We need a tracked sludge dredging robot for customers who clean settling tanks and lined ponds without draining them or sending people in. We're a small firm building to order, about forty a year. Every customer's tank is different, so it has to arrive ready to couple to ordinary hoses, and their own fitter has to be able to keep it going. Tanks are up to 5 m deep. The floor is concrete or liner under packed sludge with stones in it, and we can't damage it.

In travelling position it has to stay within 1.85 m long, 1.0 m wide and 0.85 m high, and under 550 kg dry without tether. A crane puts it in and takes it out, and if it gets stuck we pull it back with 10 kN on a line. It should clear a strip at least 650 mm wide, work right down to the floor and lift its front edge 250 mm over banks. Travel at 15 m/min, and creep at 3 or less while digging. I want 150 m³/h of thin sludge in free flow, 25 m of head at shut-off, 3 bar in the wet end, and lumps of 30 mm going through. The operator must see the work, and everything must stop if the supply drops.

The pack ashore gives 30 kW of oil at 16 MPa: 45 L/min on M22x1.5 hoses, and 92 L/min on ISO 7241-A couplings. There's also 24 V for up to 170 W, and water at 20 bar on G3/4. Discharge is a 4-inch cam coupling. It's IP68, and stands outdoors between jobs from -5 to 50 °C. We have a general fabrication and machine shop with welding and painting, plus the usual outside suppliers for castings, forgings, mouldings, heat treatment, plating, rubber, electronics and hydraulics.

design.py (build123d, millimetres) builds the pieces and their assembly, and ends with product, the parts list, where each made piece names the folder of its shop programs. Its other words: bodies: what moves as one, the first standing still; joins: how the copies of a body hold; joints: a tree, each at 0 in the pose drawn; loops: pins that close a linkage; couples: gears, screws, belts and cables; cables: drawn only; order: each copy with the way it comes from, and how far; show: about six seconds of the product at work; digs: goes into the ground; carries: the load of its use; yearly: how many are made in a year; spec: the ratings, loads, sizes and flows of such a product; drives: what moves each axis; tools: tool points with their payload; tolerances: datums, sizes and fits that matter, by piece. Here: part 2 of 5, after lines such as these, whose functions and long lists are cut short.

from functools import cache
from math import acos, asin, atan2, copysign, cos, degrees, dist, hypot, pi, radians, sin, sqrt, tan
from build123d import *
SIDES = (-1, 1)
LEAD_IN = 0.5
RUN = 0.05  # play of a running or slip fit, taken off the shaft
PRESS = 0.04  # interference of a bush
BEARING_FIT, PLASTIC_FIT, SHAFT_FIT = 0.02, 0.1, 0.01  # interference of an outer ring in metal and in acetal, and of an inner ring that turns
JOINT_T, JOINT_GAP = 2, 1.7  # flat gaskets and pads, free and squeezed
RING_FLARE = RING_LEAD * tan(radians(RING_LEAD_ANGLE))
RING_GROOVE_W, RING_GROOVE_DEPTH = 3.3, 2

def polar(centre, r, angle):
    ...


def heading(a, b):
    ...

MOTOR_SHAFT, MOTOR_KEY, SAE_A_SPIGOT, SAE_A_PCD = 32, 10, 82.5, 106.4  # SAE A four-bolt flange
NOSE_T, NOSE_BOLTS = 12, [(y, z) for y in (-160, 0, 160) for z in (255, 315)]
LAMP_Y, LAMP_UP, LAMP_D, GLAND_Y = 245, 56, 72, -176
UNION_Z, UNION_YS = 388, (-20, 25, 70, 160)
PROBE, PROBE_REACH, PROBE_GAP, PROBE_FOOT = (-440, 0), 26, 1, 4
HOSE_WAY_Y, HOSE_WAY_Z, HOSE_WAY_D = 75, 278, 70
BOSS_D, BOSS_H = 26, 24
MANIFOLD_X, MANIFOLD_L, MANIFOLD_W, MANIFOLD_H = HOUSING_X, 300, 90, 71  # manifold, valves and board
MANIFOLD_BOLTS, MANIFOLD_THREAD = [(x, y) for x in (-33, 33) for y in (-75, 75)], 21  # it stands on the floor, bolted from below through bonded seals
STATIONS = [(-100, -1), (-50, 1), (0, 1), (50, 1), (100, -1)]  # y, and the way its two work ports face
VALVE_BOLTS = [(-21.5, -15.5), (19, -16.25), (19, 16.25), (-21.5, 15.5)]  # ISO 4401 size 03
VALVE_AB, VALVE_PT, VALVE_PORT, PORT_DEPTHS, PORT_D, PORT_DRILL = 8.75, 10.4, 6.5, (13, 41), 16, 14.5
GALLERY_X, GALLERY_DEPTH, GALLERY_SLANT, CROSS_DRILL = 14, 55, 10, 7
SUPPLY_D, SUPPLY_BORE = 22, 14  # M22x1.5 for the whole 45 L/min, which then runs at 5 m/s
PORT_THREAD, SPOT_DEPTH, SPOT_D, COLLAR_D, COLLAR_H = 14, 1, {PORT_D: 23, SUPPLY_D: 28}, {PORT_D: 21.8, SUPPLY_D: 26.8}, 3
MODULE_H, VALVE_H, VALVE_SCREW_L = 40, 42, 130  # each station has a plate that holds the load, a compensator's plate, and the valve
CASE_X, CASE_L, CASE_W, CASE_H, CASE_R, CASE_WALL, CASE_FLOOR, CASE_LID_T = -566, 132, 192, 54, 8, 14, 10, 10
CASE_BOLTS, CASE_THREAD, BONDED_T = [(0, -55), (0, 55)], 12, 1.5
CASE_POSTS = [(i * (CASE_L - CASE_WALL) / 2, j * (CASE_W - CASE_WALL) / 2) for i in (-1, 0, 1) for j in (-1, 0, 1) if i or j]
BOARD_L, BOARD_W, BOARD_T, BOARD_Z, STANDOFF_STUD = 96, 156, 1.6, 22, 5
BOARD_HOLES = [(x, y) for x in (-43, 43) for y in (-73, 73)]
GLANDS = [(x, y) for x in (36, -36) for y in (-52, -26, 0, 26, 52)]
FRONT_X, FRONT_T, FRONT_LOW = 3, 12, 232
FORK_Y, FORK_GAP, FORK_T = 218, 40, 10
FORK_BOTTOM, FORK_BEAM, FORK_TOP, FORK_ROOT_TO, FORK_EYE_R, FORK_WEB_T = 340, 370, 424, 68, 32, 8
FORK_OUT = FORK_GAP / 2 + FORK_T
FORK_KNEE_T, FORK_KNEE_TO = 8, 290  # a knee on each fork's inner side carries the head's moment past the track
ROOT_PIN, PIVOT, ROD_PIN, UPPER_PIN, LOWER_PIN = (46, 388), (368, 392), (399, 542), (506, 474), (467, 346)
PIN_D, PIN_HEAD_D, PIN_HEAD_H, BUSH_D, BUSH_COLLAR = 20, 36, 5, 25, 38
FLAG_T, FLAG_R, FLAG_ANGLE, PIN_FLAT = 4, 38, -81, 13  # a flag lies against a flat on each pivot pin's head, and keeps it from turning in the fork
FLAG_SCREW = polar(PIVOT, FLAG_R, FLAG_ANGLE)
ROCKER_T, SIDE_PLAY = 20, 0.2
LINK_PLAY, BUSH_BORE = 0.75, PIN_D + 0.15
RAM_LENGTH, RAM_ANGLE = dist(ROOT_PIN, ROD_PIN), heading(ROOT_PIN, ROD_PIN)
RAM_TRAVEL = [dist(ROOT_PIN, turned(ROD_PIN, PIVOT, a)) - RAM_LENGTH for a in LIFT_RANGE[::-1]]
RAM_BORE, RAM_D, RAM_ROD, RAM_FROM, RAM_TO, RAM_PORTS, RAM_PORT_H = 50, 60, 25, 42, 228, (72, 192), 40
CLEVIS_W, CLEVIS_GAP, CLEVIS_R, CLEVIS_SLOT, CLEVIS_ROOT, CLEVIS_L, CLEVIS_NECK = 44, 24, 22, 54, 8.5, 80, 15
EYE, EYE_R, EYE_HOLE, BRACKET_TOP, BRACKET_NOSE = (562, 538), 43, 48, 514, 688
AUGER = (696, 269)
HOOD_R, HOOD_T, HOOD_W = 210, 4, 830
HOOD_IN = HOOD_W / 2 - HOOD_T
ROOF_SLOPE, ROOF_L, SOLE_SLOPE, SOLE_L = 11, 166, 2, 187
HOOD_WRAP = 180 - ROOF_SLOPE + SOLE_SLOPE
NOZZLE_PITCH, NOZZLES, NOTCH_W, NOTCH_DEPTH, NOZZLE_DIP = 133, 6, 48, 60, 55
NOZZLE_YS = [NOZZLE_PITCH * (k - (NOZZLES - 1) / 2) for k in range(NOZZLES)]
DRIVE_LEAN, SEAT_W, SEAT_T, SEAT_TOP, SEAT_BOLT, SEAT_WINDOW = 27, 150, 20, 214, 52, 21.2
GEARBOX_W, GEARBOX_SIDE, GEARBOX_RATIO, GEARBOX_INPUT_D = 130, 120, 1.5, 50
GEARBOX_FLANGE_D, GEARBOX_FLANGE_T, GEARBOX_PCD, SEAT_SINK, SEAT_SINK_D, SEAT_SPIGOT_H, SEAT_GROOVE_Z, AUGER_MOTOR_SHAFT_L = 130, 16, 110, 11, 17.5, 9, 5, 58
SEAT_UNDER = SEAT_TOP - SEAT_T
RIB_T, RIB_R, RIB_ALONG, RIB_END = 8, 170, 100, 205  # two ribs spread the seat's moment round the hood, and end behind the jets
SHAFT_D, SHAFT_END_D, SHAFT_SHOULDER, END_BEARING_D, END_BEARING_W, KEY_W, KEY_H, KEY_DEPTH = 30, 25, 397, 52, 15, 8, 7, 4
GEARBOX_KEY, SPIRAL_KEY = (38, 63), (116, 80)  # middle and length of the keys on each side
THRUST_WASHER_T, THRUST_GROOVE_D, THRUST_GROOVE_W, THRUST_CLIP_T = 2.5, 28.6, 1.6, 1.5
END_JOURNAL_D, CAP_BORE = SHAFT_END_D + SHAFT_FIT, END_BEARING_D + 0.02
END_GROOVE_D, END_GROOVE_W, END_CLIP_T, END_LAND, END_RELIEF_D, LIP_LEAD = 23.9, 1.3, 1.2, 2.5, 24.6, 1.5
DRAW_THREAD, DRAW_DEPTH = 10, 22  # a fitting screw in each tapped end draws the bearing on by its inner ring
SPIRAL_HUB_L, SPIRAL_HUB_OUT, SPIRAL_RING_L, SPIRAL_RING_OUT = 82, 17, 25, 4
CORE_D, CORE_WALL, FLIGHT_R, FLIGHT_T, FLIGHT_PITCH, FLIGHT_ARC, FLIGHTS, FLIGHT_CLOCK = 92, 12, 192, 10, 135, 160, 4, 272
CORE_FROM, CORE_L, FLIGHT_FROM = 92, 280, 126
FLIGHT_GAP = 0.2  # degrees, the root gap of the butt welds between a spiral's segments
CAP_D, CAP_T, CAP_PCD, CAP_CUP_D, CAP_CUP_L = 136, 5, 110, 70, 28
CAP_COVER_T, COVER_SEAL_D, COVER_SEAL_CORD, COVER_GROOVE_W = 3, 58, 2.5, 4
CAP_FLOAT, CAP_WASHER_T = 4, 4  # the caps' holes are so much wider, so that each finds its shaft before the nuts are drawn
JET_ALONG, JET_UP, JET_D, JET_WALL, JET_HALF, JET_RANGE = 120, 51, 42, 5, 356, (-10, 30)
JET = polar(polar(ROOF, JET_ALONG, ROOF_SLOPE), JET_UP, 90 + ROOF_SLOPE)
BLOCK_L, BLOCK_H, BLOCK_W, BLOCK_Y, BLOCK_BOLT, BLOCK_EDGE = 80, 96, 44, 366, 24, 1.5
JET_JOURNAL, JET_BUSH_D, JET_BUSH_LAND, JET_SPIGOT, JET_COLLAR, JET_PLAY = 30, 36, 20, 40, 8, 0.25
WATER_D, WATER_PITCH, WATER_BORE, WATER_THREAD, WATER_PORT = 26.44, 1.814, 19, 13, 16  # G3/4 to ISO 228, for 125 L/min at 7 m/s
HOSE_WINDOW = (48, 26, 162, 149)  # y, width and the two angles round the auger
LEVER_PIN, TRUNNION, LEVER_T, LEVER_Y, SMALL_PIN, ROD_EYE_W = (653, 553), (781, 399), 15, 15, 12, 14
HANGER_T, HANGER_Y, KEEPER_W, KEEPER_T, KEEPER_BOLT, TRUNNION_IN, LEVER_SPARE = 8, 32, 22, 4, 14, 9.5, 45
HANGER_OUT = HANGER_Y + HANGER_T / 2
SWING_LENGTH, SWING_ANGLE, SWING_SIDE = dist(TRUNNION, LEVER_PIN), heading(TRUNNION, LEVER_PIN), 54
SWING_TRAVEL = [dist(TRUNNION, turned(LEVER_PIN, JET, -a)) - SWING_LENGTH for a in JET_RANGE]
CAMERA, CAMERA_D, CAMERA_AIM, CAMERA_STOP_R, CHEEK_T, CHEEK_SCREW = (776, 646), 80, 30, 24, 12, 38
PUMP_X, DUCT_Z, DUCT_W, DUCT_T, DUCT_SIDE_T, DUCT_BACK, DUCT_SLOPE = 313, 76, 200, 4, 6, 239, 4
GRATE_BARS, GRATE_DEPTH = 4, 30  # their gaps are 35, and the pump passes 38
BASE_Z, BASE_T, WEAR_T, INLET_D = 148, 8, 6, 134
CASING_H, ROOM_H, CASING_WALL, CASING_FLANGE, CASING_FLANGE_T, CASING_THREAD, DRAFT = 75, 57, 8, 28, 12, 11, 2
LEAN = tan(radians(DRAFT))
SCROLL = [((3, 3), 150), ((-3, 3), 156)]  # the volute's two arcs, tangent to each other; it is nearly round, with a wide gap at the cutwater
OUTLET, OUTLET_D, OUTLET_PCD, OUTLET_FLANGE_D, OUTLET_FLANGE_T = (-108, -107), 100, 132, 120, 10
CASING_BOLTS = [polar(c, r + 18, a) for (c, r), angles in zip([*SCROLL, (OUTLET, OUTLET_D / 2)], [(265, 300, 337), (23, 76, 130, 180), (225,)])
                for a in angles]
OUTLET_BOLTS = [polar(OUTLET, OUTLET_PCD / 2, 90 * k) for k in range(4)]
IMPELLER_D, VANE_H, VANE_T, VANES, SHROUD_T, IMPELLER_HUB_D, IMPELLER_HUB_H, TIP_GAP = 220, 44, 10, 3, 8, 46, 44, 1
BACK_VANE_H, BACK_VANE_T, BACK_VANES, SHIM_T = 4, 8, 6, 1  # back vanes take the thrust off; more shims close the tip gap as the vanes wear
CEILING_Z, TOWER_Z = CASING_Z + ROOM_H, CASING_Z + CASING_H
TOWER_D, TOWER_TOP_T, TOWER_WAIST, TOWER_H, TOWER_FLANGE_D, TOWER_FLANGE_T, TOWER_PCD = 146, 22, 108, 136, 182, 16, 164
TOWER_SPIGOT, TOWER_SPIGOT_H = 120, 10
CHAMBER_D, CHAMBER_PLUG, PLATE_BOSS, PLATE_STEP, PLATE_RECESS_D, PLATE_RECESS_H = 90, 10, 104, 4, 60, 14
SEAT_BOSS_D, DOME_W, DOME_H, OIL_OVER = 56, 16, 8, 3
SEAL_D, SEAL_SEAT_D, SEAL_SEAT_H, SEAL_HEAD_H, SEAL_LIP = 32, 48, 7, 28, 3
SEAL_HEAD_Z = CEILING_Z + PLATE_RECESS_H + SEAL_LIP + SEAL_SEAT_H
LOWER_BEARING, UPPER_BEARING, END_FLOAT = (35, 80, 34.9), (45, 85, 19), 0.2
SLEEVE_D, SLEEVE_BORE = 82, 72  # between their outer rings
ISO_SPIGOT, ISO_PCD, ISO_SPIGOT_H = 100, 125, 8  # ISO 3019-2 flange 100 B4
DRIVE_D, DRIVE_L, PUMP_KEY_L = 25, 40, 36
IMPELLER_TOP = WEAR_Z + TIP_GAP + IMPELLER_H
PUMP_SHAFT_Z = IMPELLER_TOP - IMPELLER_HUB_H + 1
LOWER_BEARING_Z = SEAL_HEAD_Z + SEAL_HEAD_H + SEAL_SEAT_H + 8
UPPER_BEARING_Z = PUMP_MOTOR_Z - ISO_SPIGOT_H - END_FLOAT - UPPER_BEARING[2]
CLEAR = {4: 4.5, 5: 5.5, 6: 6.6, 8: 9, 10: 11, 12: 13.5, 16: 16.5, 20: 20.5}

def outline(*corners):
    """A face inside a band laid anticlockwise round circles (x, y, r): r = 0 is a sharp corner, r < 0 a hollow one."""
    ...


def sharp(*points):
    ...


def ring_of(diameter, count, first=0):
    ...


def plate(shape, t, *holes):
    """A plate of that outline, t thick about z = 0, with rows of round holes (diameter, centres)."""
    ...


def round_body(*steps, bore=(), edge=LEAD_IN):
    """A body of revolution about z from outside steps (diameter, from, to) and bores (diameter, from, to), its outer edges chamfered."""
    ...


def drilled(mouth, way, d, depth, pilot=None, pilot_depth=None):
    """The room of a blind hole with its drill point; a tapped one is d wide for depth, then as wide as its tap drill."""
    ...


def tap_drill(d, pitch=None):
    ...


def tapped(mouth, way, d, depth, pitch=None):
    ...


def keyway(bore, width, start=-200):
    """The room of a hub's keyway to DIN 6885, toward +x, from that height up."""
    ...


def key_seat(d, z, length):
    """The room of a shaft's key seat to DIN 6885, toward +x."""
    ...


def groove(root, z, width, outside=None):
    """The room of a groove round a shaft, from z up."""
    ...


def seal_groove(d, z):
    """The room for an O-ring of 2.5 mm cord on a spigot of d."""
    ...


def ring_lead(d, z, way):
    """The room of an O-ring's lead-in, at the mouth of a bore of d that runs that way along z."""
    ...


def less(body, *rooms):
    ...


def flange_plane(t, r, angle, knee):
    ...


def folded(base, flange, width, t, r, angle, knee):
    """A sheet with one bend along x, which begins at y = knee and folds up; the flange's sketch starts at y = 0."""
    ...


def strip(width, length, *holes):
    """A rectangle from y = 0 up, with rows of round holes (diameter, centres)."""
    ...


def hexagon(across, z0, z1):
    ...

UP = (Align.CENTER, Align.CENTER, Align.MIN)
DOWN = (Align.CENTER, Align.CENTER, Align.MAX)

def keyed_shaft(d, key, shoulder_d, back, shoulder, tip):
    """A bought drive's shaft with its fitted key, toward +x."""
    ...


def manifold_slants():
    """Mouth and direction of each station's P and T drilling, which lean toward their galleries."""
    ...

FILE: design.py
# Mouth, inward way and thread of the work ports, of the galleries' plugged ends, and of the supply and return ports
WORK_PORTS = [((facing * MANIFOLD_W / 2, y, MANIFOLD_H - depth), (-facing, 0, 0), PORT_D) for y, facing in STATIONS for depth in PORT_DEPTHS]
PLUG_PORTS, SUPPLY_PORTS = [[((k * s * GALLERY_X, s * MANIFOLD_L / 2, MANIFOLD_H - GALLERY_DEPTH), (0, -s, 0), d) for s in SIDES]
                            for k, d in zip(SIDES, (PORT_D, SUPPLY_D))]


def sealed_port(mouth, way, d):
    return [Plane(mouth, z_dir=way) * round_body((SPOT_D[d], 0, SPOT_DEPTH), edge=0), tapped(mouth, way, d, PORT_THREAD, 1.5)]


def make_manifold():
    down, rooms = (0, 0, -1), [tapped((x, y, 0), (0, 0, 1), 10, MANIFOLD_THREAD) for x, y in MANIFOLD_BOLTS]
    rooms += [room for port in WORK_PORTS + PLUG_PORTS + SUPPLY_PORTS for room in sealed_port(*port)]
    for y, facing in STATIONS:
        rooms += [tapped((x, y + dy, MANIFOLD_H), down, 5, 11) for x, dy in VALVE_BOLTS]
        for s, depth in zip((facing, -facing), PORT_DEPTHS):
            rooms += [drilled((s * VALVE_AB, y, MANIFOLD_H), down, VALVE_PORT, depth),
                      drilled((facing * MANIFOLD_W / 2, y, MANIFOLD_H - depth), (-facing, 0, 0), CROSS_DRILL, MANIFOLD_W / 2 - s * facing * VALVE_AB + 4)]
    rooms += [drilled(mouth, way, PORT_DRILL, MANIFOLD_L / 2 + 1) for mouth, way, _ in PLUG_PORTS + SUPPLY_PORTS]
    rooms += [drilled(Vector(mouth) - Vector(way), way, VALVE_PORT, GALLERY_DEPTH) for mouth, way in manifold_slants()]
    with BuildPart() as part:
        Box(MANIFOLD_W, MANIFOLD_L, MANIFOLD_H, align=UP)
        for room in rooms:
            add(room, mode=Mode.SUBTRACT)
    return part.part


def valve_block(length, height):
    with BuildPart() as part:
        Box(length, 45, height, align=UP)
        with Locations(*VALVE_BOLTS):
            Hole(CLEAR[5] / 2)
        with Locations((VALVE_AB, 0), (-VALVE_AB, 0), (0, VALVE_PT), (0, -VALVE_PT)):
            Cylinder(VALVE_PORT / 2, 12, align=UP, mode=Mode.SUBTRACT)
    return part.part


def make_valve_module():
    with BuildPart() as part:
        add(valve_block(84, MODULE_H))
        with Locations(Plane.YZ * Pos(0, MODULE_H / 2)):
            add([hexagon(22, 40, 58), hexagon(22, -58, -40)])
    return part.part


def make_compensator():
    with BuildPart() as part:
        add(valve_block(76, MODULE_H))
        with Locations(Plane.YZ * Pos(0, MODULE_H / 2)):
            add([hexagon(24, 36, 48), hexagon(17, -52, -36)])
    return part.part


def make_solenoid_valve():
    with BuildPart() as part:
        add(valve_block(70, VALVE_H))
        for s in SIDES:
            with Locations(Plane((0, 0, VALVE_H / 2 + 2), z_dir=(s, 0, 0))):
                add(round_body((44, 34, 90), (28, 90, 102), edge=1))
        with Locations((0, 0, VALVE_H)):
            Box(84, 20, 28, align=UP)
        add(drilled((-42, 0, VALVE_H + 16), (1, 0, 0), 7, 10), mode=Mode.SUBTRACT)
    return part.part


def case_outline(inset=0):
    with BuildSketch() as shape:
        RectangleRounded(CASE_L - 2 * inset, CASE_W - 2 * inset, CASE_R + 3 * (inset > 0))
    return shape.sketch


def make_board_case():
    with BuildPart() as part:
        extrude(case_outline(), CASE_H)
        extrude(Plane.XY.offset(CASE_FLOOR) * case_outline(CASE_WALL), CASE_H, mode=Mode.SUBTRACT)
        with Locations(*CASE_BOLTS):
            Hole(CLEAR[10] / 2)
        add([tapped((x, y, CASE_FLOOR), (0, 0, -1), 3, STANDOFF_STUD + 1) for x, y in BOARD_HOLES]
            + [tapped((x, y, CASE_H), (0, 0, -1), 5, CASE_THREAD) for x, y in CASE_POSTS], mode=Mode.SUBTRACT)
    return part.part


def make_case_gasket():
    return plate(case_outline() - case_outline(CASE_WALL), JOINT_T, (CLEAR[5], CASE_POSTS))


def make_case_lid():
    return plate(case_outline(), CASE_LID_T, (12, GLANDS), (CLEAR[5], CASE_POSTS))


def make_standoff():
    with BuildPart() as part:
        add([hexagon(5.5, 0, BOARD_Z - CASE_FLOOR), shank(3, STANDOFF_STUD)])
        add(drilled((0, 0, BOARD_Z - CASE_FLOOR), (0, 0, -1), 3, 7), mode=Mode.SUBTRACT)
    return part.part


def make_driver_board():
    with BuildPart() as part:
        with BuildSketch():
            Rectangle(BOARD_L, BOARD_W)
            with Locations(*BOARD_HOLES):
                Circle(1.6, mode=Mode.SUBTRACT)
        extrude(amount=BOARD_T)
    return part.part


def make_lamp():
    with BuildPart() as part:
        add(round_body((LAMP_D + 4, 0, 7), (LAMP_D, 7, 18), (20, -18, 0), bore=[(7, -18, -6)], edge=0))
        with BuildSketch(Plane.XZ):
            with Locations((0, 18)):
                Ellipse(LAMP_D / 2, 22)
                Rectangle(LAMP_D, LAMP_D, align=Align.MIN, mode=Mode.INTERSECT)
        revolve(axis=Axis.Z)
    return part.part


def make_tether_socket():
    with BuildPart() as part:
        add([round_body((16, -10, 0), (23, 0, 34), bore=[(8.2, -10, -1), (17, 14, 34)]), hexagon(24, 0, 9)])
    return part.part


def make_leak_probe():
    with BuildPart() as part:
        add(round_body((20, PROBE_GAP - BOSS_H + 6, 30), (8, PROBE_GAP - BOSS_H, 0), bore=[(5, 22, 30)]))
        with BuildSketch():
            add(outline((0, 0, 9), (PROBE_REACH, 0, BOSS_D / 2)))
            with Locations((PROBE_REACH, 0)):
                Circle(CLEAR[10] / 2, mode=Mode.SUBTRACT)
        extrude(amount=PROBE_FOOT)
    return part.part


# ================================================================ front frame and linkage
FORK_X = FRONT_X + FRONT_T


def make_front_plate():
    wide, narrow = FORK_Y + FORK_OUT, FORK_Y - FORK_OUT
    right = [(narrow, FRONT_LOW), (narrow, FORK_BOTTOM), (wide, FORK_BOTTOM), (wide, FORK_TOP)]
    shape = outline(*sharp(*right, *[(-y, z) for y, z in right[::-1]]))
    return plate(shape, FRONT_T, (CLEAR[12], NOSE_BOLTS), (30, [(y, UNION_Z) for y in UNION_YS]), (HOSE_WAY_D, [(s * HOSE_WAY_Y, HOSE_WAY_Z) for s in SIDES]))


def make_fork_plate():
    eye_x = PIVOT[0] + FORK_EYE_R
    shape = outline((FORK_X, FORK_BOTTOM, 0), (eye_x - 6, FORK_BOTTOM + 6, 6), (*PIVOT, FORK_EYE_R), (PIVOT[0] - FORK_EYE_R - 12, FORK_BEAM + 10, -10),
                    (FORK_ROOT_TO + 12, FORK_BEAM + 12, -12), (FORK_ROOT_TO - 18, FORK_TOP - 16, 16), (FORK_X, FORK_TOP, 0))
    return plate(shape, FORK_T, (PIN_D, [ROOT_PIN, PIVOT]), (8, [FLAG_SCREW]))


def make_fork_knee():
    top = FORK_BEAM - 5
    return plate(outline(*sharp((FORK_X, FRONT_LOW), (FORK_X + 15, FRONT_LOW), (FORK_KNEE_TO, FORK_BOTTOM - 5), (FORK_KNEE_TO, top), (FORK_X, top))),
                 FORK_KNEE_T)


FORK_WEB_L = PIVOT[0] - FORK_EYE_R - 16 - FORK_X


def make_fork_web():
    return plate(strip(FORK_GAP, FORK_WEB_L), FORK_WEB_T)


def make_rocker():
    with BuildSketch() as shape:
        add(outline((*PIVOT, 30), (412, 338, -20), (*LOWER_PIN, 26), (*UPPER_PIN, 28), (476, 560, -46), (*ROD_PIN, 22), (316, 474, -60)))
        add(outline((426, 446, 4), (462, 472, 4), (428, 490, 4)), mode=Mode.SUBTRACT)
    return plate(shape.sketch, ROCKER_T, (BUSH_D, [PIVOT, ROD_PIN, UPPER_PIN, LOWER_PIN]))


def make_collar_bush():
    return round_body((BUSH_D + PRESS, 0.5, ROCKER_T / 2), (BUSH_COLLAR, ROCKER_T / 2, FORK_GAP / 2 - LINK_PLAY), bore=[(BUSH_BORE, 0, FORK_GAP)])


def make_rod_bush():
    return round_body((BUSH_D + PRESS, -ROCKER_T / 2, ROCKER_T / 2), bore=[(BUSH_BORE, -ROCKER_T, ROCKER_T)])


def pin(d, grip, head_d, screw):
    """A headed pin through a stack that is grip thick about z = 0, tapped for the screw that keeps it."""
    end = -grip / 2 - 2 * SIDE_PLAY
    return less(round_body((d - RUN, end, grip / 2), (head_d, grip / 2, grip / 2 + PIN_HEAD_H)), tapped((0, 0, end), (0, 0, 1), screw, 2 * screw + 2))


def make_link_pin():
    return pin(PIN_D, 2 * FORK_OUT, PIN_HEAD_D, 8)


def make_pivot_pin():
    with BuildPart() as part:
        add(make_link_pin())
        with Locations((PIN_FLAT, 0, FORK_OUT)):
            Box(PIN_HEAD_D, PIN_HEAD_D, PIN_HEAD_H, align=(Align.MIN, Align.CENTER, Align.MIN), mode=Mode.SUBTRACT)
    return part.part


def make_pin_flag():
    edge = PIN_FLAT + SIDE_PLAY
    return plate(outline((FLAG_R, 0, 10), (edge + 2, PIN_FLAT, 2), (edge + 2, -PIN_FLAT, 2)), FLAG_T, (CLEAR[8], [(FLAG_R, 0)]))


def make_clevis_pin():
    return pin(PIN_D, CLEVIS_W, PIN_HEAD_D - 8, 8)


def clevis_outline():
    return outline((0, 0, CLEVIS_R), *sharp((-CLEVIS_L, CLEVIS_NECK), (-CLEVIS_L, -CLEVIS_NECK)))


def make_clevis():
    with BuildPart() as part:
        with BuildSketch():
            add(clevis_outline())
            Circle(PIN_D / 2, mode=Mode.SUBTRACT)
        extrude(amount=CLEVIS_W / 2, both=True)
        with BuildSketch(Plane.XZ):
            with Locations((-CLEVIS_SLOT, 0)):
                RectangleRounded(2 * CLEVIS_L, CLEVIS_GAP, CLEVIS_ROOT, align=(Align.MIN, Align.CENTER))
        extrude(amount=CLEVIS_W, both=True, mode=Mode.SUBTRACT)
        with BuildSketch(Plane.YZ.offset(-CLEVIS_L)):
            Circle(10)
        extrude(amount=CLEVIS_L / 2, mode=Mode.SUBTRACT)
    return part.part


RAM_PISTON = RAM_FROM + 14 - RAM_TRAVEL[0]


def make_lift_barrel():
    with BuildPart() as part:
        with Locations(Plane.YZ):
            add(round_body((RAM_D, RAM_FROM, RAM_TO), (RAM_D + 6, RAM_TO - 20, RAM_TO), edge=2))
            # the gland's seam, and the wiper's
            add(groove(RAM_D + 4, RAM_TO - 9, 1), mode=Mode.SUBTRACT)
            add(round_body((RAM_ROD + 12, RAM_TO - 1, RAM_TO), bore=[(RAM_ROD + 9, RAM_TO - 1, RAM_TO)], edge=0), mode=Mode.SUBTRACT)
        with BuildSketch():
            add(outline((0, 0, 21), *sharp((RAM_FROM + 4, -17), (RAM_FROM + 4, 17))))
            Circle(PIN_D / 2, mode=Mode.SUBTRACT)
        extrude(amount=FORK_GAP / 2 - LINK_PLAY, both=True)
        for x in RAM_PORTS:
            with Locations(Plane((x, 0, 0), z_dir=(0, 1, 0))):
                Cylinder(16, RAM_PORT_H, align=UP)
            add(drilled((x, RAM_PORT_H, 0), (0, -1, 0), PORT_D, 12), mode=Mode.SUBTRACT)
        with Locations(Plane.YZ):
            add(round_body((RAM_BORE, RAM_PISTON + RAM_TRAVEL[0], RAM_PISTON + 30 + RAM_TRAVEL[1]), (RAM_ROD, RAM_PISTON, RAM_TO), edge=0), mode=Mode.SUBTRACT)
    return part.part


def make_lift_rod():
    shoulder = RAM_LENGTH - CLEVIS_L
    return round_body((RAM_BORE - 0.1, RAM_PISTON, RAM_PISTON + 30), (RAM_ROD - 0.1, RAM_PISTON, shoulder), (20, shoulder, shoulder + 22))


def hood_profile(inset=0):
    r = HOOD_R - inset
    return outline((*AUGER, r), (*polar(polar(AUGER, r, 270 + SOLE_SLOPE), SOLE_L, SOLE_SLOPE), 0),
                   (*polar(polar(AUGER, r, 90 + ROOF_SLOPE), ROOF_L, ROOF_SLOPE), 0))


def hood_bracket(top, tail):
    with BuildSketch() as shape:
        add(outline((BRACKET_NOSE, AUGER[1], 0), (BRACKET_NOSE - 5, BRACKET_TOP - 5, 5), *top, (*UPPER_PIN, 38), (*LOWER_PIN, 29), *tail))
        add(hood_profile(), mode=Mode.SUBTRACT)
    return shape.sketch


def make_eye_bracket():
    eye = [(EYE[0] + EYE_R + 15, BRACKET_TOP + 14, -14), (*EYE, EYE_R), (EYE[0] - EYE_R - 12, BRACKET_TOP + 9, -9)]
    return plate(hood_bracket(eye, [(462, 268, 6), (500, 258, 0)]), FORK_T, (PIN_D, [UPPER_PIN, LOWER_PIN]), (EYE_HOLE, [EYE]))


def make_inner_bracket():
    # it runs on round the hood's back as a rib, which takes the tracks' push from the lip
    rib = [(*polar(AUGER, 30, 160), HOOD_R + 6), (*polar(AUGER, HOOD_R + 5, 250), 0)]
    return plate(hood_bracket([], rib), FORK_T, (PIN_D, [UPPER_PIN, LOWER_PIN]))


# ================================================================ hood, auger and jet tube
HOOD_BEND = (HOOD_T, HOOD_R - HOOD_T, HOOD_WRAP, SOLE_L)
DUCT_ANGLES = [180 + degrees(asin((AUGER[1] - z) / HOOD_R)) for z in (DUCT_Z, BASE_Z)]
DUCT_FRONT = polar(AUGER, HOOD_R, DUCT_ANGLES[0])[0]
BASE_FRONT = AUGER[0] - sqrt(HOOD_R ** 2 - (AUGER[1] - BASE_Z - BASE_T) ** 2)


def make_hood():
    with BuildSketch() as roof:
        Rectangle(2 * HOOD_IN, ROOF_L, align=(Align.CENTER, Align.MIN))
        with Locations(*[(y, ROOF_L) for y in NOZZLE_YS]):
            RectangleRounded(NOTCH_W, 2 * NOTCH_DEPTH, 10, mode=Mode.SUBTRACT)
        fillet([v for v in roof.vertices() if v.Y > ROOF_L - 0.1 and abs(v.X) < NOZZLE_YS[-1]], 14)
        lean = radians(DRIVE_LEAN - ROOF_SLOPE)
        Rectangle(SEAT_W, 2 * (SEAT_W / 2 - (HOOD_R - HOOD_T) * sin(lean)) / cos(lean), mode=Mode.SUBTRACT)
        with Locations((0, 69)):
            SlotOverall(70, 44, rotation=90, mode=Mode.SUBTRACT)
        with Locations(*[(s * (BLOCK_Y + BLOCK_W / 2), JET_ALONG + k * BLOCK_BOLT) for s in SIDES for k in SIDES]):
            Circle(CLEAR[10] / 2, mode=Mode.SUBTRACT)
    axis = Axis((0, SOLE_L, HOOD_R), (1, 0, 0))
    with BuildPart() as part:
        add(folded(strip(2 * HOOD_IN, SOLE_L), roof.sketch, 2 * HOOD_IN, *HOOD_BEND))
        for y, width, start, end in ((0, DUCT_W, *DUCT_ANGLES), (0, SEAT_W, 90 + DRIVE_LEAN + SEAT_WINDOW, 90 + ROOF_SLOPE), HOSE_WINDOW):
            with BuildSketch(flange_plane(HOOD_T, HOOD_R - HOOD_T, 270 + SOLE_SLOPE - start, SOLE_L) * Rot(90, 0, 0)):
                with Locations((y, 0)):
                    Rectangle(width, 6 * HOOD_T)
            revolve(axis=axis, revolution_arc=start - end, mode=Mode.SUBTRACT)
    return part.part


def make_hose_grommet():
    _, width, start, end = HOSE_WINDOW
    with BuildPart() as part:
        for depth, more, mode in ((HOOD_T + 6, 3, Mode.ADD), (HOOD_T, 4, Mode.SUBTRACT), (HOOD_T, 0, Mode.ADD), (3 * HOOD_T, -3, Mode.SUBTRACT)):
            angle = degrees(more / HOOD_R)
            with BuildSketch(Plane.XZ.rotated((0, 0, end - angle))):
                with Locations((HOOD_R - HOOD_T / 2, 0)):
                    Rectangle(depth, width + 2 * more)
            revolve(axis=Axis.Z, revolution_arc=start - end + 2 * angle, mode=mode)
    return part.part


def make_end_plate():
    return plate(hood_profile(), HOOD_T, (CAP_CUP_D + CAP_FLOAT, [AUGER]), (10.5, [polar(AUGER, CAP_PCD / 2, 90 * k) for k in range(4)]))


SEAT_BOLTS = [(a * SEAT_BOLT, b * SEAT_BOLT) for a in SIDES for b in SIDES]
GEARBOX_BOLTS = ring_of(GEARBOX_PCD, 4)


def make_motor_seat():
    with BuildPart() as part:
        Box(SEAT_W, SEAT_W, SEAT_T)
        Hole(SAE_A_SPIGOT / 2)
        add([ring_lead(SAE_A_SPIGOT, s * SEAT_T / 2, -s) for s in SIDES], mode=Mode.SUBTRACT)
        with Locations(*SEAT_BOLTS):
            Hole(10 / 2)
        with Locations(*[(x, y, SEAT_T / 2) for x, y in GEARBOX_BOLTS]):
            CounterBoreHole(CLEAR[10] / 2, SEAT_SINK_D / 2, SEAT_SINK)
    return part.part


def on_drive(ahead, up):
    """A point that far ahead of the auger motor's axis, and that far up along it."""
    return polar(polar(AUGER, up, 90 + DRIVE_LEAN), ahead, DRIVE_LEAN)


def under_roof(along, down):
    return polar(polar(AUGER, HOOD_R - HOOD_T - down, 90 + ROOF_SLOPE), along, ROOF_SLOPE)


def in_hood(*corners):
    """An outline, trimmed to the hood's inside and the seat's underside."""
    with BuildSketch() as shape:
        add(outline(*corners))
        add(hood_profile(HOOD_T), mode=Mode.INTERSECT)
        with Locations(on_drive(0, SEAT_UNDER + SEAT_T / 2)):
            Rectangle(SEAT_W, SEAT_T, rotation=DRIVE_LEAN, mode=Mode.SUBTRACT)
    return shape.sketch

def make_seat_rib():
    ends = sharp(under_roof(RIB_ALONG, 12), under_roof(RIB_ALONG, -60), polar(AUGER, 2 * HOOD_R, 145), polar(AUGER, HOOD_R + 60, RIB_END),
                 polar(AUGER, HOOD_R - 10, RIB_END))
    return plate(in_hood(*ends, (*AUGER, -RIB_R)), RIB_T)


KEEPER_BOLTS = [(0, s * KEEPER_BOLT) for s in SIDES]


def make_hanger():
    (x, z), clear = TRUNNION, GEARBOX_FLANGE_D / 2 - 4
    shape = in_hood((x, z - KEEPER_BOLT, KEEPER_W / 2 + 2), *sharp(under_roof(ROOF_L - 8, -10), on_drive(clear, SEAT_TOP),
                                                                  on_drive(clear, SEAT_UNDER - 12)), (x - 17, z + 55, -12))
    return plate(shape, HANGER_T, (SMALL_PIN, [TRUNNION]), (6, [(x, z + up) for _, up in KEEPER_BOLTS]))


def make_trunnion_keeper():
    return plate(outline(*[(*bolt, KEEPER_W / 2) for bolt in KEEPER_BOLTS]), KEEPER_T, (CLEAR[6], KEEPER_BOLTS))


SPIRAL_TO = CORE_FROM + CORE_L + SPIRAL_RING_OUT
THRUST_Z, END_CLIP_Z = SPIRAL_TO + THRUST_WASHER_T + SIDE_PLAY, SHAFT_SHOULDER + END_BEARING_W + SIDE_PLAY
SHAFT_END = END_CLIP_Z + END_GROOVE_W + END_LAND
SHAFT_GROOVES = {"bearing circlip groove": (END_GROOVE_D, END_CLIP_Z, END_GROOVE_W), "grinding relief": (END_RELIEF_D, SHAFT_SHOULDER, END_GROOVE_W),
                 "thrust circlip groove": (THRUST_GROOVE_D, THRUST_Z, THRUST_GROOVE_W)}


def make_auger_shaft():
    with BuildPart() as body:
        Cylinder((SHAFT_D - RUN) / 2, 2 * SHAFT_SHOULDER)
        chamfer(edges().filter_by(GeomType.CIRCLE), LIP_LEAD, LEAD_IN, reference=faces().filter_by(GeomType.CYLINDER)[0])
        add(round_body((END_JOURNAL_D, -SHAFT_END, SHAFT_END), edge=1))
    return less(body.part, *[key_seat(SHAFT_D, s * middle, length) for s in SIDES for middle, length in (GEARBOX_KEY, SPIRAL_KEY)],
                *[groove(root, start, width) for root, z, width in SHAFT_GROOVES.values() for start in (-z - width, z)],
                *[tapped((0, 0, s * SHAFT_END), (0, 0, -s), DRAW_THREAD, DRAW_DEPTH) for s in SIDES])


def make_spiral_core():
    return round_body((CORE_D, 0, CORE_L), bore=[(CORE_D - 2 * CORE_WALL, 0, CORE_L)], edge=0)


SPIRAL_HUB_D = CORE_D - 2 * CORE_WALL - 0.3


def make_spiral_hub():
    with BuildPart() as part:
        add(round_body((SPIRAL_HUB_D, 0, SPIRAL_HUB_L), bore=[(SHAFT_D, 0, SPIRAL_HUB_L)], edge=1))
        add(keyway(SHAFT_D, KEY_W), mode=Mode.SUBTRACT)
        with BuildSketch(Plane.YZ):
            with Locations((0, SPIRAL_HUB_OUT / 2)):
                Circle(3)
        extrude(amount=SPIRAL_HUB_D, mode=Mode.SUBTRACT)
    return part.part


def make_spiral_ring():
    # its keyway lets the shaft's keys pass on the way in
    return less(round_body((SPIRAL_HUB_D, 0, SPIRAL_RING_L), bore=[(SHAFT_D + 0.3, 0, SPIRAL_RING_L)], edge=1), keyway(SHAFT_D, KEY_W))


def helical(section, lefthand, arc=FLIGHT_ARC - FLIGHT_GAP):
    """A section (r, z) swept along the spiral's helix."""
    with BuildPart() as part:
        with BuildLine() as path:
            Helix(FLIGHT_PITCH, FLIGHT_PITCH * arc / 360, FLIGHT_R, lefthand=lefthand)
        with BuildSketch(Plane.XZ):
            Polygon(*section, align=None)
        sweep(path=path.line, is_frenet=True)
    return part.part


FLIGHT_ROOT_T = 11  # along the axis, where the helix is steepest
FLIGHT_SECTION = [(CORE_D / 2 + 0.1, -FLIGHT_ROOT_T / 2), (FLIGHT_R, -FLIGHT_T / 2), (FLIGHT_R, FLIGHT_T / 2), (CORE_D / 2 + 0.1, FLIGHT_ROOT_T / 2)]


def make_right_flight():
    return helical(FLIGHT_SECTION, True)


def make_left_flight():
    return helical(FLIGHT_SECTION, False)


CAP_BEARING = SHAFT_SHOULDER - HOOD_W / 2


def make_bearing_cap():
    with BuildPart() as part:
        add(round_body((CAP_CUP_D, -CAP_CUP_L - 3, CAP_T), bore=[(CAP_BORE, -CAP_CUP_L - 3, CAP_T)], edge=1))
        add(round_body((CAP_D, 0, CAP_T), bore=[(COVER_SEAL_D, 0, CAP_T)], edge=0.2))
        with BuildSketch(Plane.XY.offset(CAP_T)):
            Circle(COVER_SEAL_D / 2 + COVER_GROOVE_W)
            Circle(COVER_SEAL_D / 2, mode=Mode.SUBTRACT)
        extrude(amount=-RING_GROOVE_DEPTH, mode=Mode.SUBTRACT)
        with PolarLocations(CAP_PCD / 2, 4):
            Hole((10 + CAP_FLOAT) / 2)
    return part.part


def make_cap_cover():
    with BuildSketch() as disc:
        Circle(CAP_D / 2)
    return plate(disc.sketch, CAP_COVER_T, (10 + CAP_FLOAT, ring_of(CAP_PCD, 4)))


GEARBOX_TOP = SEAT_UNDER + SEAT_SPIGOT_H


def make_gearbox():
    with BuildPart() as part:
        with BuildSketch(Plane.XZ):
            Rectangle(GEARBOX_SIDE, GEARBOX_SIDE)
            chamfer(vertices(), 12)
        extrude(amount=GEARBOX_W / 2, both=True)
        add(round_body((104, 50, 74), (80, 74, SEAT_UNDER), (GEARBOX_FLANGE_D, SEAT_UNDER - GEARBOX_FLANGE_T, SEAT_UNDER),
                       (SAE_A_SPIGOT - RUN, SEAT_UNDER, GEARBOX_TOP), edge=1))
        add([round_body((GEARBOX_INPUT_D + 0.2, 40, GEARBOX_TOP), edge=0), seal_groove(SAE_A_SPIGOT, SEAT_UNDER + SEAT_GROOVE_Z)], mode=Mode.SUBTRACT)
        with Locations(Plane.XZ):
            Cylinder(23.1, GEARBOX_W, mode=Mode.SUBTRACT)
            Cylinder(40, 60, mode=Mode.SUBTRACT)
        with Locations(*[(x, y, SEAT_UNDER) for x, y in GEARBOX_BOLTS]):
            Hole(10 / 2, GEARBOX_FLANGE_T)
    return part.part


def make_gearbox_input():
    floor = GEARBOX_TOP - AUGER_MOTOR_SHAFT_L - 1
    return less(round_body((GEARBOX_INPUT_D, 40.1, GEARBOX_TOP), bore=[(MOTOR_SHAFT, floor, GEARBOX_TOP)]), keyway(MOTOR_SHAFT, MOTOR_KEY, floor))


SPIRAL_FROM = CORE_FROM - SPIRAL_HUB_OUT


def make_gearbox_output():
    return less(round_body((46, -SPIRAL_FROM, SPIRAL_FROM), (79.6, -29.8, 29.8), bore=[(SHAFT_D, -SPIRAL_FROM, SPIRAL_FROM)]), keyway(SHAFT_D, KEY_W))


AUGER_MOTOR_D, AUGER_MOTOR_L, AUGER_MOTOR_FLANGE = 134, 168, 14
AUGER_PORTS = [(-AUGER_MOTOR_D / 2 - 4, s * 22, 70) for s in SIDES]


def make_auger_motor():
    with BuildPart() as part:
        with BuildSketch():
            RectangleRounded(142, 142, 14)
        extrude(amount=AUGER_MOTOR_FLANGE - 6)
        add(round_body((SAE_A_SPIGOT - RUN, -SEAT_SPIGOT_H, 2), (140, 2, AUGER_MOTOR_FLANGE), (AUGER_MOTOR_D - 6, 2, 100), (AUGER_MOTOR_D, 100, AUGER_MOTOR_L), edge=1))
        with Locations(*SEAT_BOLTS):
            Cylinder(12, AUGER_MOTOR_FLANGE, align=UP)
        for z in (128, 140, 152):
            add(round_body((AUGER_MOTOR_D + 2, z, z + 1.5), bore=[(AUGER_MOTOR_D - 2, z, z + 1.5)], edge=0), mode=Mode.SUBTRACT)
        with Locations((0, 0, AUGER_MOTOR_L)):
            Cylinder(AUGER_MOTOR_D / 2 - 6, 5, align=DOWN, mode=Mode.SUBTRACT)
        with Locations(*ring_of(90, 7), (0, 0)):
            add(hexagon(16, AUGER_MOTOR_L - 6, AUGER_MOTOR_L + 2))
        with Locations((AUGER_PORTS[0][0] + 15, 0, AUGER_PORTS[0][2])):
            Box(30, 76, 44)
        with Locations(*[(x, y, AUGER_MOTOR_FLANGE) for x, y in SEAT_BOLTS]):
            Hole(CLEAR[10] / 2, AUGER_MOTOR_FLANGE)
        add([drilled(p, (1, 0, 0), PORT_D, 14) for p in AUGER_PORTS], mode=Mode.SUBTRACT)
        add([round_body((MOTOR_SHAFT + 8.2, -SEAT_SPIGOT_H, 60), edge=0), seal_groove(SAE_A_SPIGOT, -SEAT_GROOVE_Z)], mode=Mode.SUBTRACT)
    return part.part


def make_auger_motor_shaft():
    shoulder = SEAT_TOP - GEARBOX_TOP - 0.5
    return keyed_shaft(MOTOR_SHAFT, MOTOR_KEY, MOTOR_SHAFT + 8, -59.9, shoulder, shoulder + AUGER_MOTOR_SHAFT_L)


# Journal and spigot fit closely in the tube's bored ends and seat on its faces, which keeps them in line for welding
JET_SOCKET, JET_PLUG_L = JET_D - 2 * JET_WALL + 1, 16
JET_PLUG = JET_SOCKET - 0.02


def make_jet_tube():
    with BuildPart() as part:
        deep = JET_HALF - JET_PLUG_L - 1
        add(round_body((JET_D, -JET_HALF, JET_HALF), bore=[(JET_D - 2 * JET_WALL, -deep, deep), (JET_SOCKET, -JET_HALF, -deep), (JET_SOCKET, deep, JET_HALF)], edge=0))
        with BuildSketch(Plane.YZ):
            with Locations(*[(0, y) for y in NOZZLE_YS]):
                Circle(5)
        extrude(amount=JET_D, mode=Mode.SUBTRACT)
    return part.part


JOURNAL_END = BLOCK_Y + BLOCK_W + 0.5 - JET_HALF
# The water enters the spigot from the side, between two O-rings, so that it pushes the tube neither way
SPIGOT_END, FEED_Z = BLOCK_Y + BLOCK_W - JET_HALF, BLOCK_Y + BLOCK_W / 2 - JET_HALF
FEED_D, FEED_W, FEED_HOLE, SPIGOT_BORE, GROOVE_W, GROOVE_D = 32, 16, 14, 20, 4, 35.2
GROOVE_ZS = [FEED_Z + s * 15 for s in SIDES]


def make_jet_journal():
    body = round_body((JET_PLUG, -JET_PLUG_L, 0), (JET_D, 0, JET_COLLAR), (JET_JOURNAL - JET_PLAY, JET_COLLAR, JOURNAL_END))
    return less(body, tapped((0, 0, JOURNAL_END), (0, 0, -1), 20, 28))


def make_jet_spigot():
    with BuildPart() as part:
        add(round_body((JET_PLUG, -JET_PLUG_L, 0), (JET_D, 0, JET_COLLAR), (JET_SPIGOT - JET_PLAY, JET_COLLAR, SPIGOT_END)))
        add([groove(GROOVE_D, z - GROOVE_W / 2, GROOVE_W) for z in GROOVE_ZS] + [groove(FEED_D, FEED_Z - FEED_W / 2, FEED_W)], mode=Mode.SUBTRACT)
        add(drilled((0, 0, -JET_PLUG_L), (0, 0, 1), SPIGOT_BORE, JET_PLUG_L + FEED_Z + FEED_W / 2), mode=Mode.SUBTRACT)
        with Locations(Plane.XZ * Pos(0, FEED_Z)):
            Hole(FEED_HOLE / 2)
    return part.part


BLOCK_FOOT = JET_UP - JOINT_GAP  # each block stands on a rubber pad, on which it settles in line with the tube
PORT_RELIEF_W = WATER_PORT + 1


def jet_block():
    with BuildPart() as part:
        with BuildSketch():
            add(outline(*sharp((-BLOCK_L / 2, -BLOCK_FOOT), (BLOCK_L / 2, -BLOCK_FOOT)), *[(s * (BLOCK_L / 2 - 4), BLOCK_H - JET_UP - 4, 4) for s in (1, -1)]))
        extrude(amount=BLOCK_W)
        chamfer([edge for side in part.faces().filter_by(Plane.XY) for edge in side.edges()], BLOCK_EDGE)
        add([tapped((s * BLOCK_BOLT, -BLOCK_FOOT, BLOCK_W / 2), (0, 1, 0), 10, 19) for s in SIDES], mode=Mode.SUBTRACT)
    return part.part


def make_block_pad():
    with BuildSketch() as shape:
        RectangleRounded(BLOCK_L + 4, BLOCK_W + 4, 2)
    return plate(shape.sketch, JOINT_T, (CLEAR[10], [(s * BLOCK_BOLT, 0) for s in SIDES]))


def make_bearing_block():
    return less(jet_block(), round_body((JET_BUSH_D, 0, BLOCK_W), edge=0))


def make_water_block():
    # The bore is relieved at the port, so that the outer O-ring passes it uncut
    mouth, (low, high) = (-BLOCK_L / 2, 0, BLOCK_W / 2), [(BLOCK_W + s * PORT_RELIEF_W) / 2 for s in SIDES]
    with BuildPart() as part:
        add(jet_block())
        Hole(JET_SPIGOT / 2)
        add([ring_lead(JET_SPIGOT, z, way) for z, way in ((0, 1), (low, -1), (high, 1), (BLOCK_W, -1))], mode=Mode.SUBTRACT)
        add(round_body((JET_SPIGOT + 2 * RING_FLARE, low, high), edge=0), mode=Mode.SUBTRACT)
        add([tapped(mouth, (1, 0, 0), WATER_D, WATER_THREAD, WATER_PITCH), drilled(mouth, (1, 0, 0), WATER_PORT, 26)], mode=Mode.SUBTRACT)
    return part.part


def make_jet_bush():
    flange = BLOCK_Y - JET_HALF - JET_COLLAR - SIDE_PLAY
    return round_body((JET_BUSH_D + PRESS, 0, BLOCK_W), (JET_D + 2, -flange, 0), bore=[(JET_JOURNAL, -flange, BLOCK_W), (JET_JOURNAL + 2, JET_BUSH_LAND, BLOCK_W)],
                      edge=0.3)


LEVER_SPARE_AT = polar(LEVER_PIN, LEVER_SPARE, heading(LEVER_PIN, JET))


def make_jet_lever():
    end, spare = [(x - JET[0], z - JET[1]) for x, z in (LEVER_PIN, LEVER_SPARE_AT)]
    shape = outline((0, 0, 32), (-46, 36, -20), (*end, 14), (-48, -34, -20))
    return plate(shape, LEVER_T, (JET_D + 0.4, [(0, 0)]), (SMALL_PIN, [end]), (8, [spare]))


LEVER_GRIP = LEVER_Y + LEVER_T / 2 + ROD_EYE_W / 2


def make_lever_pin():
    return pin(SMALL_PIN, LEVER_GRIP, 20, 6)


def make_trunnion_pin():
    # It lies in shear in the hanger's reamed hole, under the keeper, and is drawn by its thread
    return less(round_body((SMALL_PIN - RUN, SWING_SIDE / 2 - TRUNNION_IN, HANGER_OUT - 0.1)), tapped((0, 0, HANGER_OUT - 0.1), (0, 0, -1), 4, 5))


SWING_FROM, SWING_TO, SWING_PISTON = -72, 66, -36
SWING_PORTS = (-56, 50)


def make_swing_barrel():
    with BuildPart() as part:
        for start, end, side in ((SWING_FROM, -26, SWING_SIDE), (-26, -9, SWING_SIDE - 0.4), (-9, -8, SWING_SIDE - 2), (-8, 20, SWING_SIDE - 0.4),
                                 (20, SWING_TO, SWING_SIDE)):
            with BuildSketch(Plane.YZ.offset(start)):
                RectangleRounded(side, side, 5)
            extrude(amount=end - start)
        with Locations(Plane.YZ):
            add(round_body((25, SWING_PISTON + SWING_TRAVEL[0], SWING_PISTON + 16 + SWING_TRAVEL[1]), (16, 0, SWING_TO), edge=0), mode=Mode.SUBTRACT)
        for s in SIDES:
            with Locations(Plane((0, 0, s * SWING_SIDE / 2), z_dir=(0, 0, -s))):
                Cylinder(SMALL_PIN / 2, 10, align=UP, mode=Mode.SUBTRACT)
        add([drilled((x, 0, -SWING_SIDE / 2), (0, 0, 1), PORT_D, 11) for x in SWING_PORTS], mode=Mode.SUBTRACT)
    return part.part


def make_swing_rod():
    with BuildPart() as part:
        with Locations(Plane.YZ):
            add(round_body((24.9, SWING_PISTON, SWING_PISTON + 16), (15.9, SWING_PISTON, SWING_LENGTH - 50)))
        with BuildSketch():
            add(outline((SWING_LENGTH, 0, 13), *sharp((SWING_LENGTH - 54, 10), (SWING_LENGTH - 54, -10))))
            with Locations((SWING_LENGTH, 0)):
                Circle(SMALL_PIN / 2, mode=Mode.SUBTRACT)
        extrude(amount=ROD_EYE_W / 2, both=True)
    return part.part


CHEEK_EAR, CHEEK_SLIT, CHEEK_PIVOT = 13, 3, (CAMERA[0] - JET[0], CAMERA[1] - JET[1])


def cheek_outline():
    return outline((0, 0, 31), *sharp((30, -CHEEK_EAR), (CHEEK_SCREW + 9, -CHEEK_EAR), (CHEEK_SCREW + 9, CHEEK_EAR), (26, CHEEK_EAR)), (*CHEEK_PIVOT, 20))


def make_camera_cheek():
    with BuildPart() as part:
        with BuildSketch():
            add(cheek_outline())
            Circle(JET_D / 2, mode=Mode.SUBTRACT)
            Rectangle(60, CHEEK_SLIT, align=(Align.MIN, Align.CENTER), mode=Mode.SUBTRACT)
            with Locations(CHEEK_PIVOT):
                Circle(CLEAR[8] / 2, mode=Mode.SUBTRACT)
            with BuildLine(mode=Mode.PRIVATE) as swing:
                CenterArc(CHEEK_PIVOT, CAMERA_STOP_R, 270 - CAMERA_AIM, 2 * CAMERA_AIM)
            SlotArc(swing.edge(), CLEAR[6], mode=Mode.SUBTRACT)
        extrude(amount=CHEEK_T / 2, both=True)
        for d, s in ((CLEAR[6], 1), (6, -1)):
            with Locations(Plane((CHEEK_SCREW, 0, 0), z_dir=(0, s, 0))):
                Cylinder(d / 2, CHEEK_EAR, align=UP, mode=Mode.SUBTRACT)
    return part.part


def make_camera():
    with BuildPart() as part:
        add(round_body((CAMERA_D - 6, -46, 36), (CAMERA_D - 1, -18, 18), (CAMERA_D + 10, 36, 66), (22, -62, -46), bore=[(72, 62, 66), (8, -62, -50)], edge=1.5))
        with BuildSketch(Plane.XZ):
            add(outline((0, 0, 16), (CAMERA_STOP_R, 0, 8)))
        extrude(amount=CAMERA_D / 2, both=True)
        add([drilled((x, s * CAMERA_D / 2, 0), (0, -s, 0), d, 12) for s in SIDES for x, d in ((0, 8), (CAMERA_STOP_R, 6))], mode=Mode.SUBTRACT)
        # two sunk screws in its top
        for z in (-8, 27):
            with Locations(Plane((-CAMERA_D / 2, 0, z), z_dir=(1, 0, 0))):
                add([ring(7, 8.5, 5), hexagon(3, 0, 5.5)], mode=Mode.SUBTRACT)
    return part.part


def make_camera_window():
    with BuildPart() as part:
        Cylinder(36, 2, align=UP)
        with Locations(*[(x, y, 2) for x, y in ring_of(52, 8)]):
            Cone(5.5, 4, 1.5, align=UP)
        with Locations((0, 0, 2)):
            Cone(14, 12, 1.5, align=UP)
    return part.part


def make_nozzle():
    with BuildPart() as part:
        add([round_body((10, -6, 2), edge=1), hexagon(14, 0, 9)])
        with Locations((0, 0, 9)):
            Cone(6.5, 3.5, 15, align=UP)
        Hole(1.5)
    return part.part


# ================================================================ pump
def scroll(out, hollow=9):
    """The volute's outline, set out by out; hollow is the radius of the cutwater, or of the corner outside it."""
    (first, r0), lobe = SCROLL[0], OUTLET_D / 2
    a, b, d = r0 + out + hollow, lobe + out + hollow, dist(first, OUTLET)
    corner = polar(first, a, heading(first, OUTLET) + degrees(acos((a * a + d * d - b * b) / (2 * a * d))))
    return outline(*[(*c, r + out) for c, r in SCROLL], (*OUTLET, lobe + out), (*corner, -hollow))


def drafted(out, hollow, z0, z1):
    """The scroll from z0 to z1, leaning in by its draft from z = 0."""
    with BuildPart() as part:
        for z in (z0, z1):
            with BuildSketch(Plane.XY.offset(z)):
                add(scroll(out - z * LEAN, hollow + z * LEAN))
        loft(ruled=True)
    return part.part


def volute(stock=0):
    """The room inside the casing."""
    with BuildPart() as part:
        add(drafted(0, 10, -stock, ROOM_H))
        fillet(part.faces().sort_by(Axis.Z)[-1].edges(), 4)
    return part.part


def casing_shell(stock=0):
    """The casing's outside as cast, with stock on its two joint faces."""
    with BuildPart() as part:
        add([drafted(CASING_FLANGE, 16, -stock, CASING_FLANGE_T), drafted(CASING_WALL + 1, 16, CASING_FLANGE_T, CASING_H + stock)])
        fillet(part.faces().filter_by(Plane.XY).sort_by(Axis.Z)[1].inner_wires()[0].edges(), 2)
        for bolt in OUTLET_BOLTS[2:]:
            for z in (CASING_FLANGE_T, CASING_H + stock):
                with BuildSketch(Plane.XY.offset(z)):
                    add(outline((*OUTLET, OUTLET_D / 2 - z * LEAN), (*bolt, 11.5 - z * LEAN)))
            loft(ruled=True)
    return part.part


TOWER_BOLTS = ring_of(TOWER_PCD, 6, 15)
OUTLET_BORE = OUTLET_D - 6


def make_pump_casing():
    with BuildPart() as part:
        add(casing_shell())
        add(volute(), mode=Mode.SUBTRACT)
        Hole(PLATE_BOSS / 2)
        add([round_body((TOWER_SPIGOT, ROOM_H + PLATE_STEP, CASING_H), edge=0), ring_lead(TOWER_SPIGOT, CASING_H, -1)], mode=Mode.SUBTRACT)
        with Locations(OUTLET):
            Hole(OUTLET_BORE / 2)
        with Locations(*CASING_BOLTS):
            Hole(CLEAR[8] / 2)
        add([tapped((x, y, CASING_H), (0, 0, -1), 8, CASING_THREAD) for x, y in TOWER_BOLTS + OUTLET_BOLTS], mode=Mode.SUBTRACT)
    return part.part


def make_casing_gasket():
    with BuildSketch() as band:
        add(scroll(CASING_FLANGE, 16))
        add(scroll(0, 10), mode=Mode.SUBTRACT)
    return plate(band.sketch, JOINT_T, (CLEAR[8], CASING_BOLTS))


def make_wear_plate():
    return plate(scroll(CASING_FLANGE, 16), WEAR_T, (INLET_D, [(0, 0)]), (CLEAR[8], CASING_BOLTS))


def make_pump_base():
    with BuildSketch() as shape:
        add(scroll(CASING_FLANGE, 16))
        Rectangle(BASE_FRONT - PUMP_X, DUCT_W + 2 * DUCT_SIDE_T + 8, align=(Align.MIN, Align.CENTER))
    return plate(shape.sketch, BASE_T, (INLET_D + 4, [(0, 0)]), (8, CASING_BOLTS))


DUCT_R = 5
DUCT_KNEE = (DUCT_FRONT - DUCT_BACK - DUCT_T - DUCT_R * (1 - sin(radians(DUCT_SLOPE)))) / cos(radians(DUCT_SLOPE))
DUCT_BEND = (DUCT_T, DUCT_R, 90 - DUCT_SLOPE, DUCT_KNEE)


def in_duct(back, up=0):
    """A point that far back along the duct's floor, and that far above it."""
    return polar(polar((DUCT_FRONT, DUCT_Z), back, 180 - DUCT_SLOPE), up, 90 - DUCT_SLOPE)


def make_duct_floor():
    return folded(strip(DUCT_W, DUCT_KNEE), strip(DUCT_W, BASE_Z - in_duct(DUCT_KNEE, DUCT_R)[1]), DUCT_W, *DUCT_BEND)


def beside_hood(shape, t):
    with BuildSketch() as fitted:
        add(shape)
        add(hood_profile(), mode=Mode.SUBTRACT)
    return plate(fitted.sketch, t)


def make_duct_side():
    lap = 3
    heel = in_duct(DUCT_KNEE, DUCT_R)
    return beside_hood(outline((*heel, DUCT_R + DUCT_T + lap), *sharp(in_duct(0, -DUCT_T - lap), (DUCT_FRONT, BASE_Z), (DUCT_BACK - lap, BASE_Z))), DUCT_SIDE_T)


def make_grate_bar():
    top = polar(AUGER, HOOD_R, DUCT_ANGLES[1])[0] - GRATE_DEPTH
    return beside_hood(outline(*sharp(in_duct(2 * GRATE_DEPTH), in_duct(0), (DUCT_FRONT, BASE_Z), (top, BASE_Z))), DUCT_SIDE_T)


def make_pump_stay():
    x, z = PUMP_X + 160, BASE_Z + BASE_T
    return beside_hood(outline(*sharp((x, z), (BASE_FRONT - 10, z), (BASE_FRONT - 10, z + 90), (x, z + 90))), DUCT_SIDE_T)


def impeller_blank(stock=0):
    """The impeller as cast, vanes up, with stock on the tips of its vanes and back vanes, and on both ends of its hub."""
    tip, hub, face = IMPELLER_D / 2, IMPELLER_HUB_D / 2, BACK_VANE_H + SHROUD_T
    with BuildPart() as part:
        with Locations((0, 0, BACK_VANE_H)):
            Cone(tip, tip - LEAN * SHROUD_T, SHROUD_T, align=UP)
        with Locations((0, 0, face)):
            rise = IMPELLER_HUB_H - face + stock
            Cone(hub, hub - LEAN * rise, rise, align=UP)
        with BuildSketch(Plane.XY.offset(face)):
            with BuildLine(mode=Mode.PRIVATE) as camber:
                RadiusArc(polar((0, 0), 68, 0), polar((0, 0), tip - 10, 90), -94)
            with PolarLocations(0, VANES):
                SlotArc(camber.edge(), VANE_T + 2)
        extrude(amount=VANE_H + stock, taper=DRAFT)
        with BuildSketch(Plane.XY.offset(BACK_VANE_H).reverse()):
            Circle(hub)
            with PolarLocations((hub + tip + 4) / 2, BACK_VANES):
                SlotOverall(tip - hub - 12, BACK_VANE_T)
        extrude(amount=BACK_VANE_H + stock, taper=DRAFT)
        fillet([e for side in part.faces().filter_by(Plane.XY).sort_by(SortBy.AREA)[-2:] for wire in side.inner_wires() for e in wire.edges()], 2)
    return part.part


def make_impeller():
    return less(impeller_blank(), round_body((DRIVE_D, 0, IMPELLER_HUB_H), edge=0), keyway(DRIVE_D, KEY_W))


PUMP_KEY_Z, PUMP_SHAFT_TOP = (PUMP_SHAFT_Z + IMPELLER_TOP) / 2, UPPER_BEARING_Z + UPPER_BEARING[2] - LEAD_IN
PUMP_COLLAR_Z, SOCKET_L = LOWER_BEARING_Z + LOWER_BEARING[2], DRIVE_L + 1
PUMP_SHAFT_STEPS = [(d, start - PUMP_SHAFT_Z, end - PUMP_SHAFT_Z) for d, start, end in (
    (DRIVE_D - 0.02, PUMP_SHAFT_Z, IMPELLER_TOP + SHIM_T), (SEAL_D, IMPELLER_TOP + SHIM_T, LOWER_BEARING_Z - 1),
    (LOWER_BEARING[0] + SHAFT_FIT, LOWER_BEARING_Z - 1, PUMP_COLLAR_Z), (UPPER_BEARING[0] + SHAFT_FIT, UPPER_BEARING_Z, PUMP_SHAFT_TOP),
    (47, PUMP_COLLAR_Z, UPPER_BEARING_Z), (52, UPPER_BEARING_Z - 8, UPPER_BEARING_Z))]


def make_pump_shaft():
    # The motor's shaft and key enter the socket in its top
    top = PUMP_SHAFT_TOP - PUMP_SHAFT_Z
    return less(round_body(*PUMP_SHAFT_STEPS, bore=[(DRIVE_D, top - SOCKET_L, top)]), tapped((0, 0, 0), (0, 0, 1), 10, 22),
                key_seat(DRIVE_D, PUMP_KEY_Z - PUMP_SHAFT_Z, PUMP_KEY_L), keyway(DRIVE_D, KEY_W, top - DRIVE_L + 2))


TOWER_GROOVE_Z, MOTOR_GROOVE_Z, PLATE_GROOVE_Z = -5, -4, 2 * PLATE_STEP + 4.5
CHAMBER_TOP = SEAL_HEAD_Z + SEAL_HEAD_H - TOWER_Z
CHAMBER_BORE, CHAMBER_THREAD = tap_drill(CHAMBER_PLUG, 1), 9.5
CHAMBER_FLOOR = (TOWER_FLANGE_T - CHAMBER_BORE) / 2
# Mouth, way and length of the drain and of the filler
CHAMBER_PORTS = [((-TOWER_FLANGE_D / 2, 0, TOWER_FLANGE_T / 2), (1, 0, 0), (TOWER_FLANGE_D - CHAMBER_D) / 2 + 2),
                 ((0, TOWER_WAIST / 2, CHAMBER_TOP + OIL_OVER + CHAMBER_BORE / 2), (0, -1, 0), (TOWER_WAIST - SEAT_BOSS_D) / 2 - DOME_W + 1)]


def tower_blank():
    """The tower as turned."""
    low, high, pilot = LOWER_BEARING_Z - TOWER_Z, UPPER_BEARING_Z - TOWER_Z, TOWER_H - ISO_SPIGOT_H - LEAD_IN
    bore = [(CHAMBER_D, -TOWER_SPIGOT_H, CHAMBER_TOP), (SEAL_SEAT_D, 0, CHAMBER_TOP + SEAL_SEAT_H), (SEAL_D + 4, 0, low), (LOWER_BEARING[1] - 10, low - 2, low),
            (LOWER_BEARING[1], low, high), (SLEEVE_D + 0.2, low + LOWER_BEARING[2] - 1, high), (UPPER_BEARING[1], high - 1, TOWER_H), (ISO_SPIGOT, pilot, TOWER_H)]
    with BuildPart() as part:
        add(round_body((TOWER_SPIGOT - RUN, -TOWER_SPIGOT_H, 0), (TOWER_FLANGE_D, 0, TOWER_FLANGE_T), (TOWER_D, TOWER_FLANGE_T, TOWER_H), bore=bore))
        add([groove(TOWER_WAIST, TOWER_FLANGE_T + 1, TOWER_H - TOWER_TOP_T - TOWER_FLANGE_T - 1, TOWER_D), seal_groove(TOWER_SPIGOT, TOWER_GROOVE_Z),
             ring_lead(CHAMBER_D, -TOWER_SPIGOT_H, 1), ring_lead(ISO_SPIGOT, TOWER_H, -1)], mode=Mode.SUBTRACT)
    return part.part
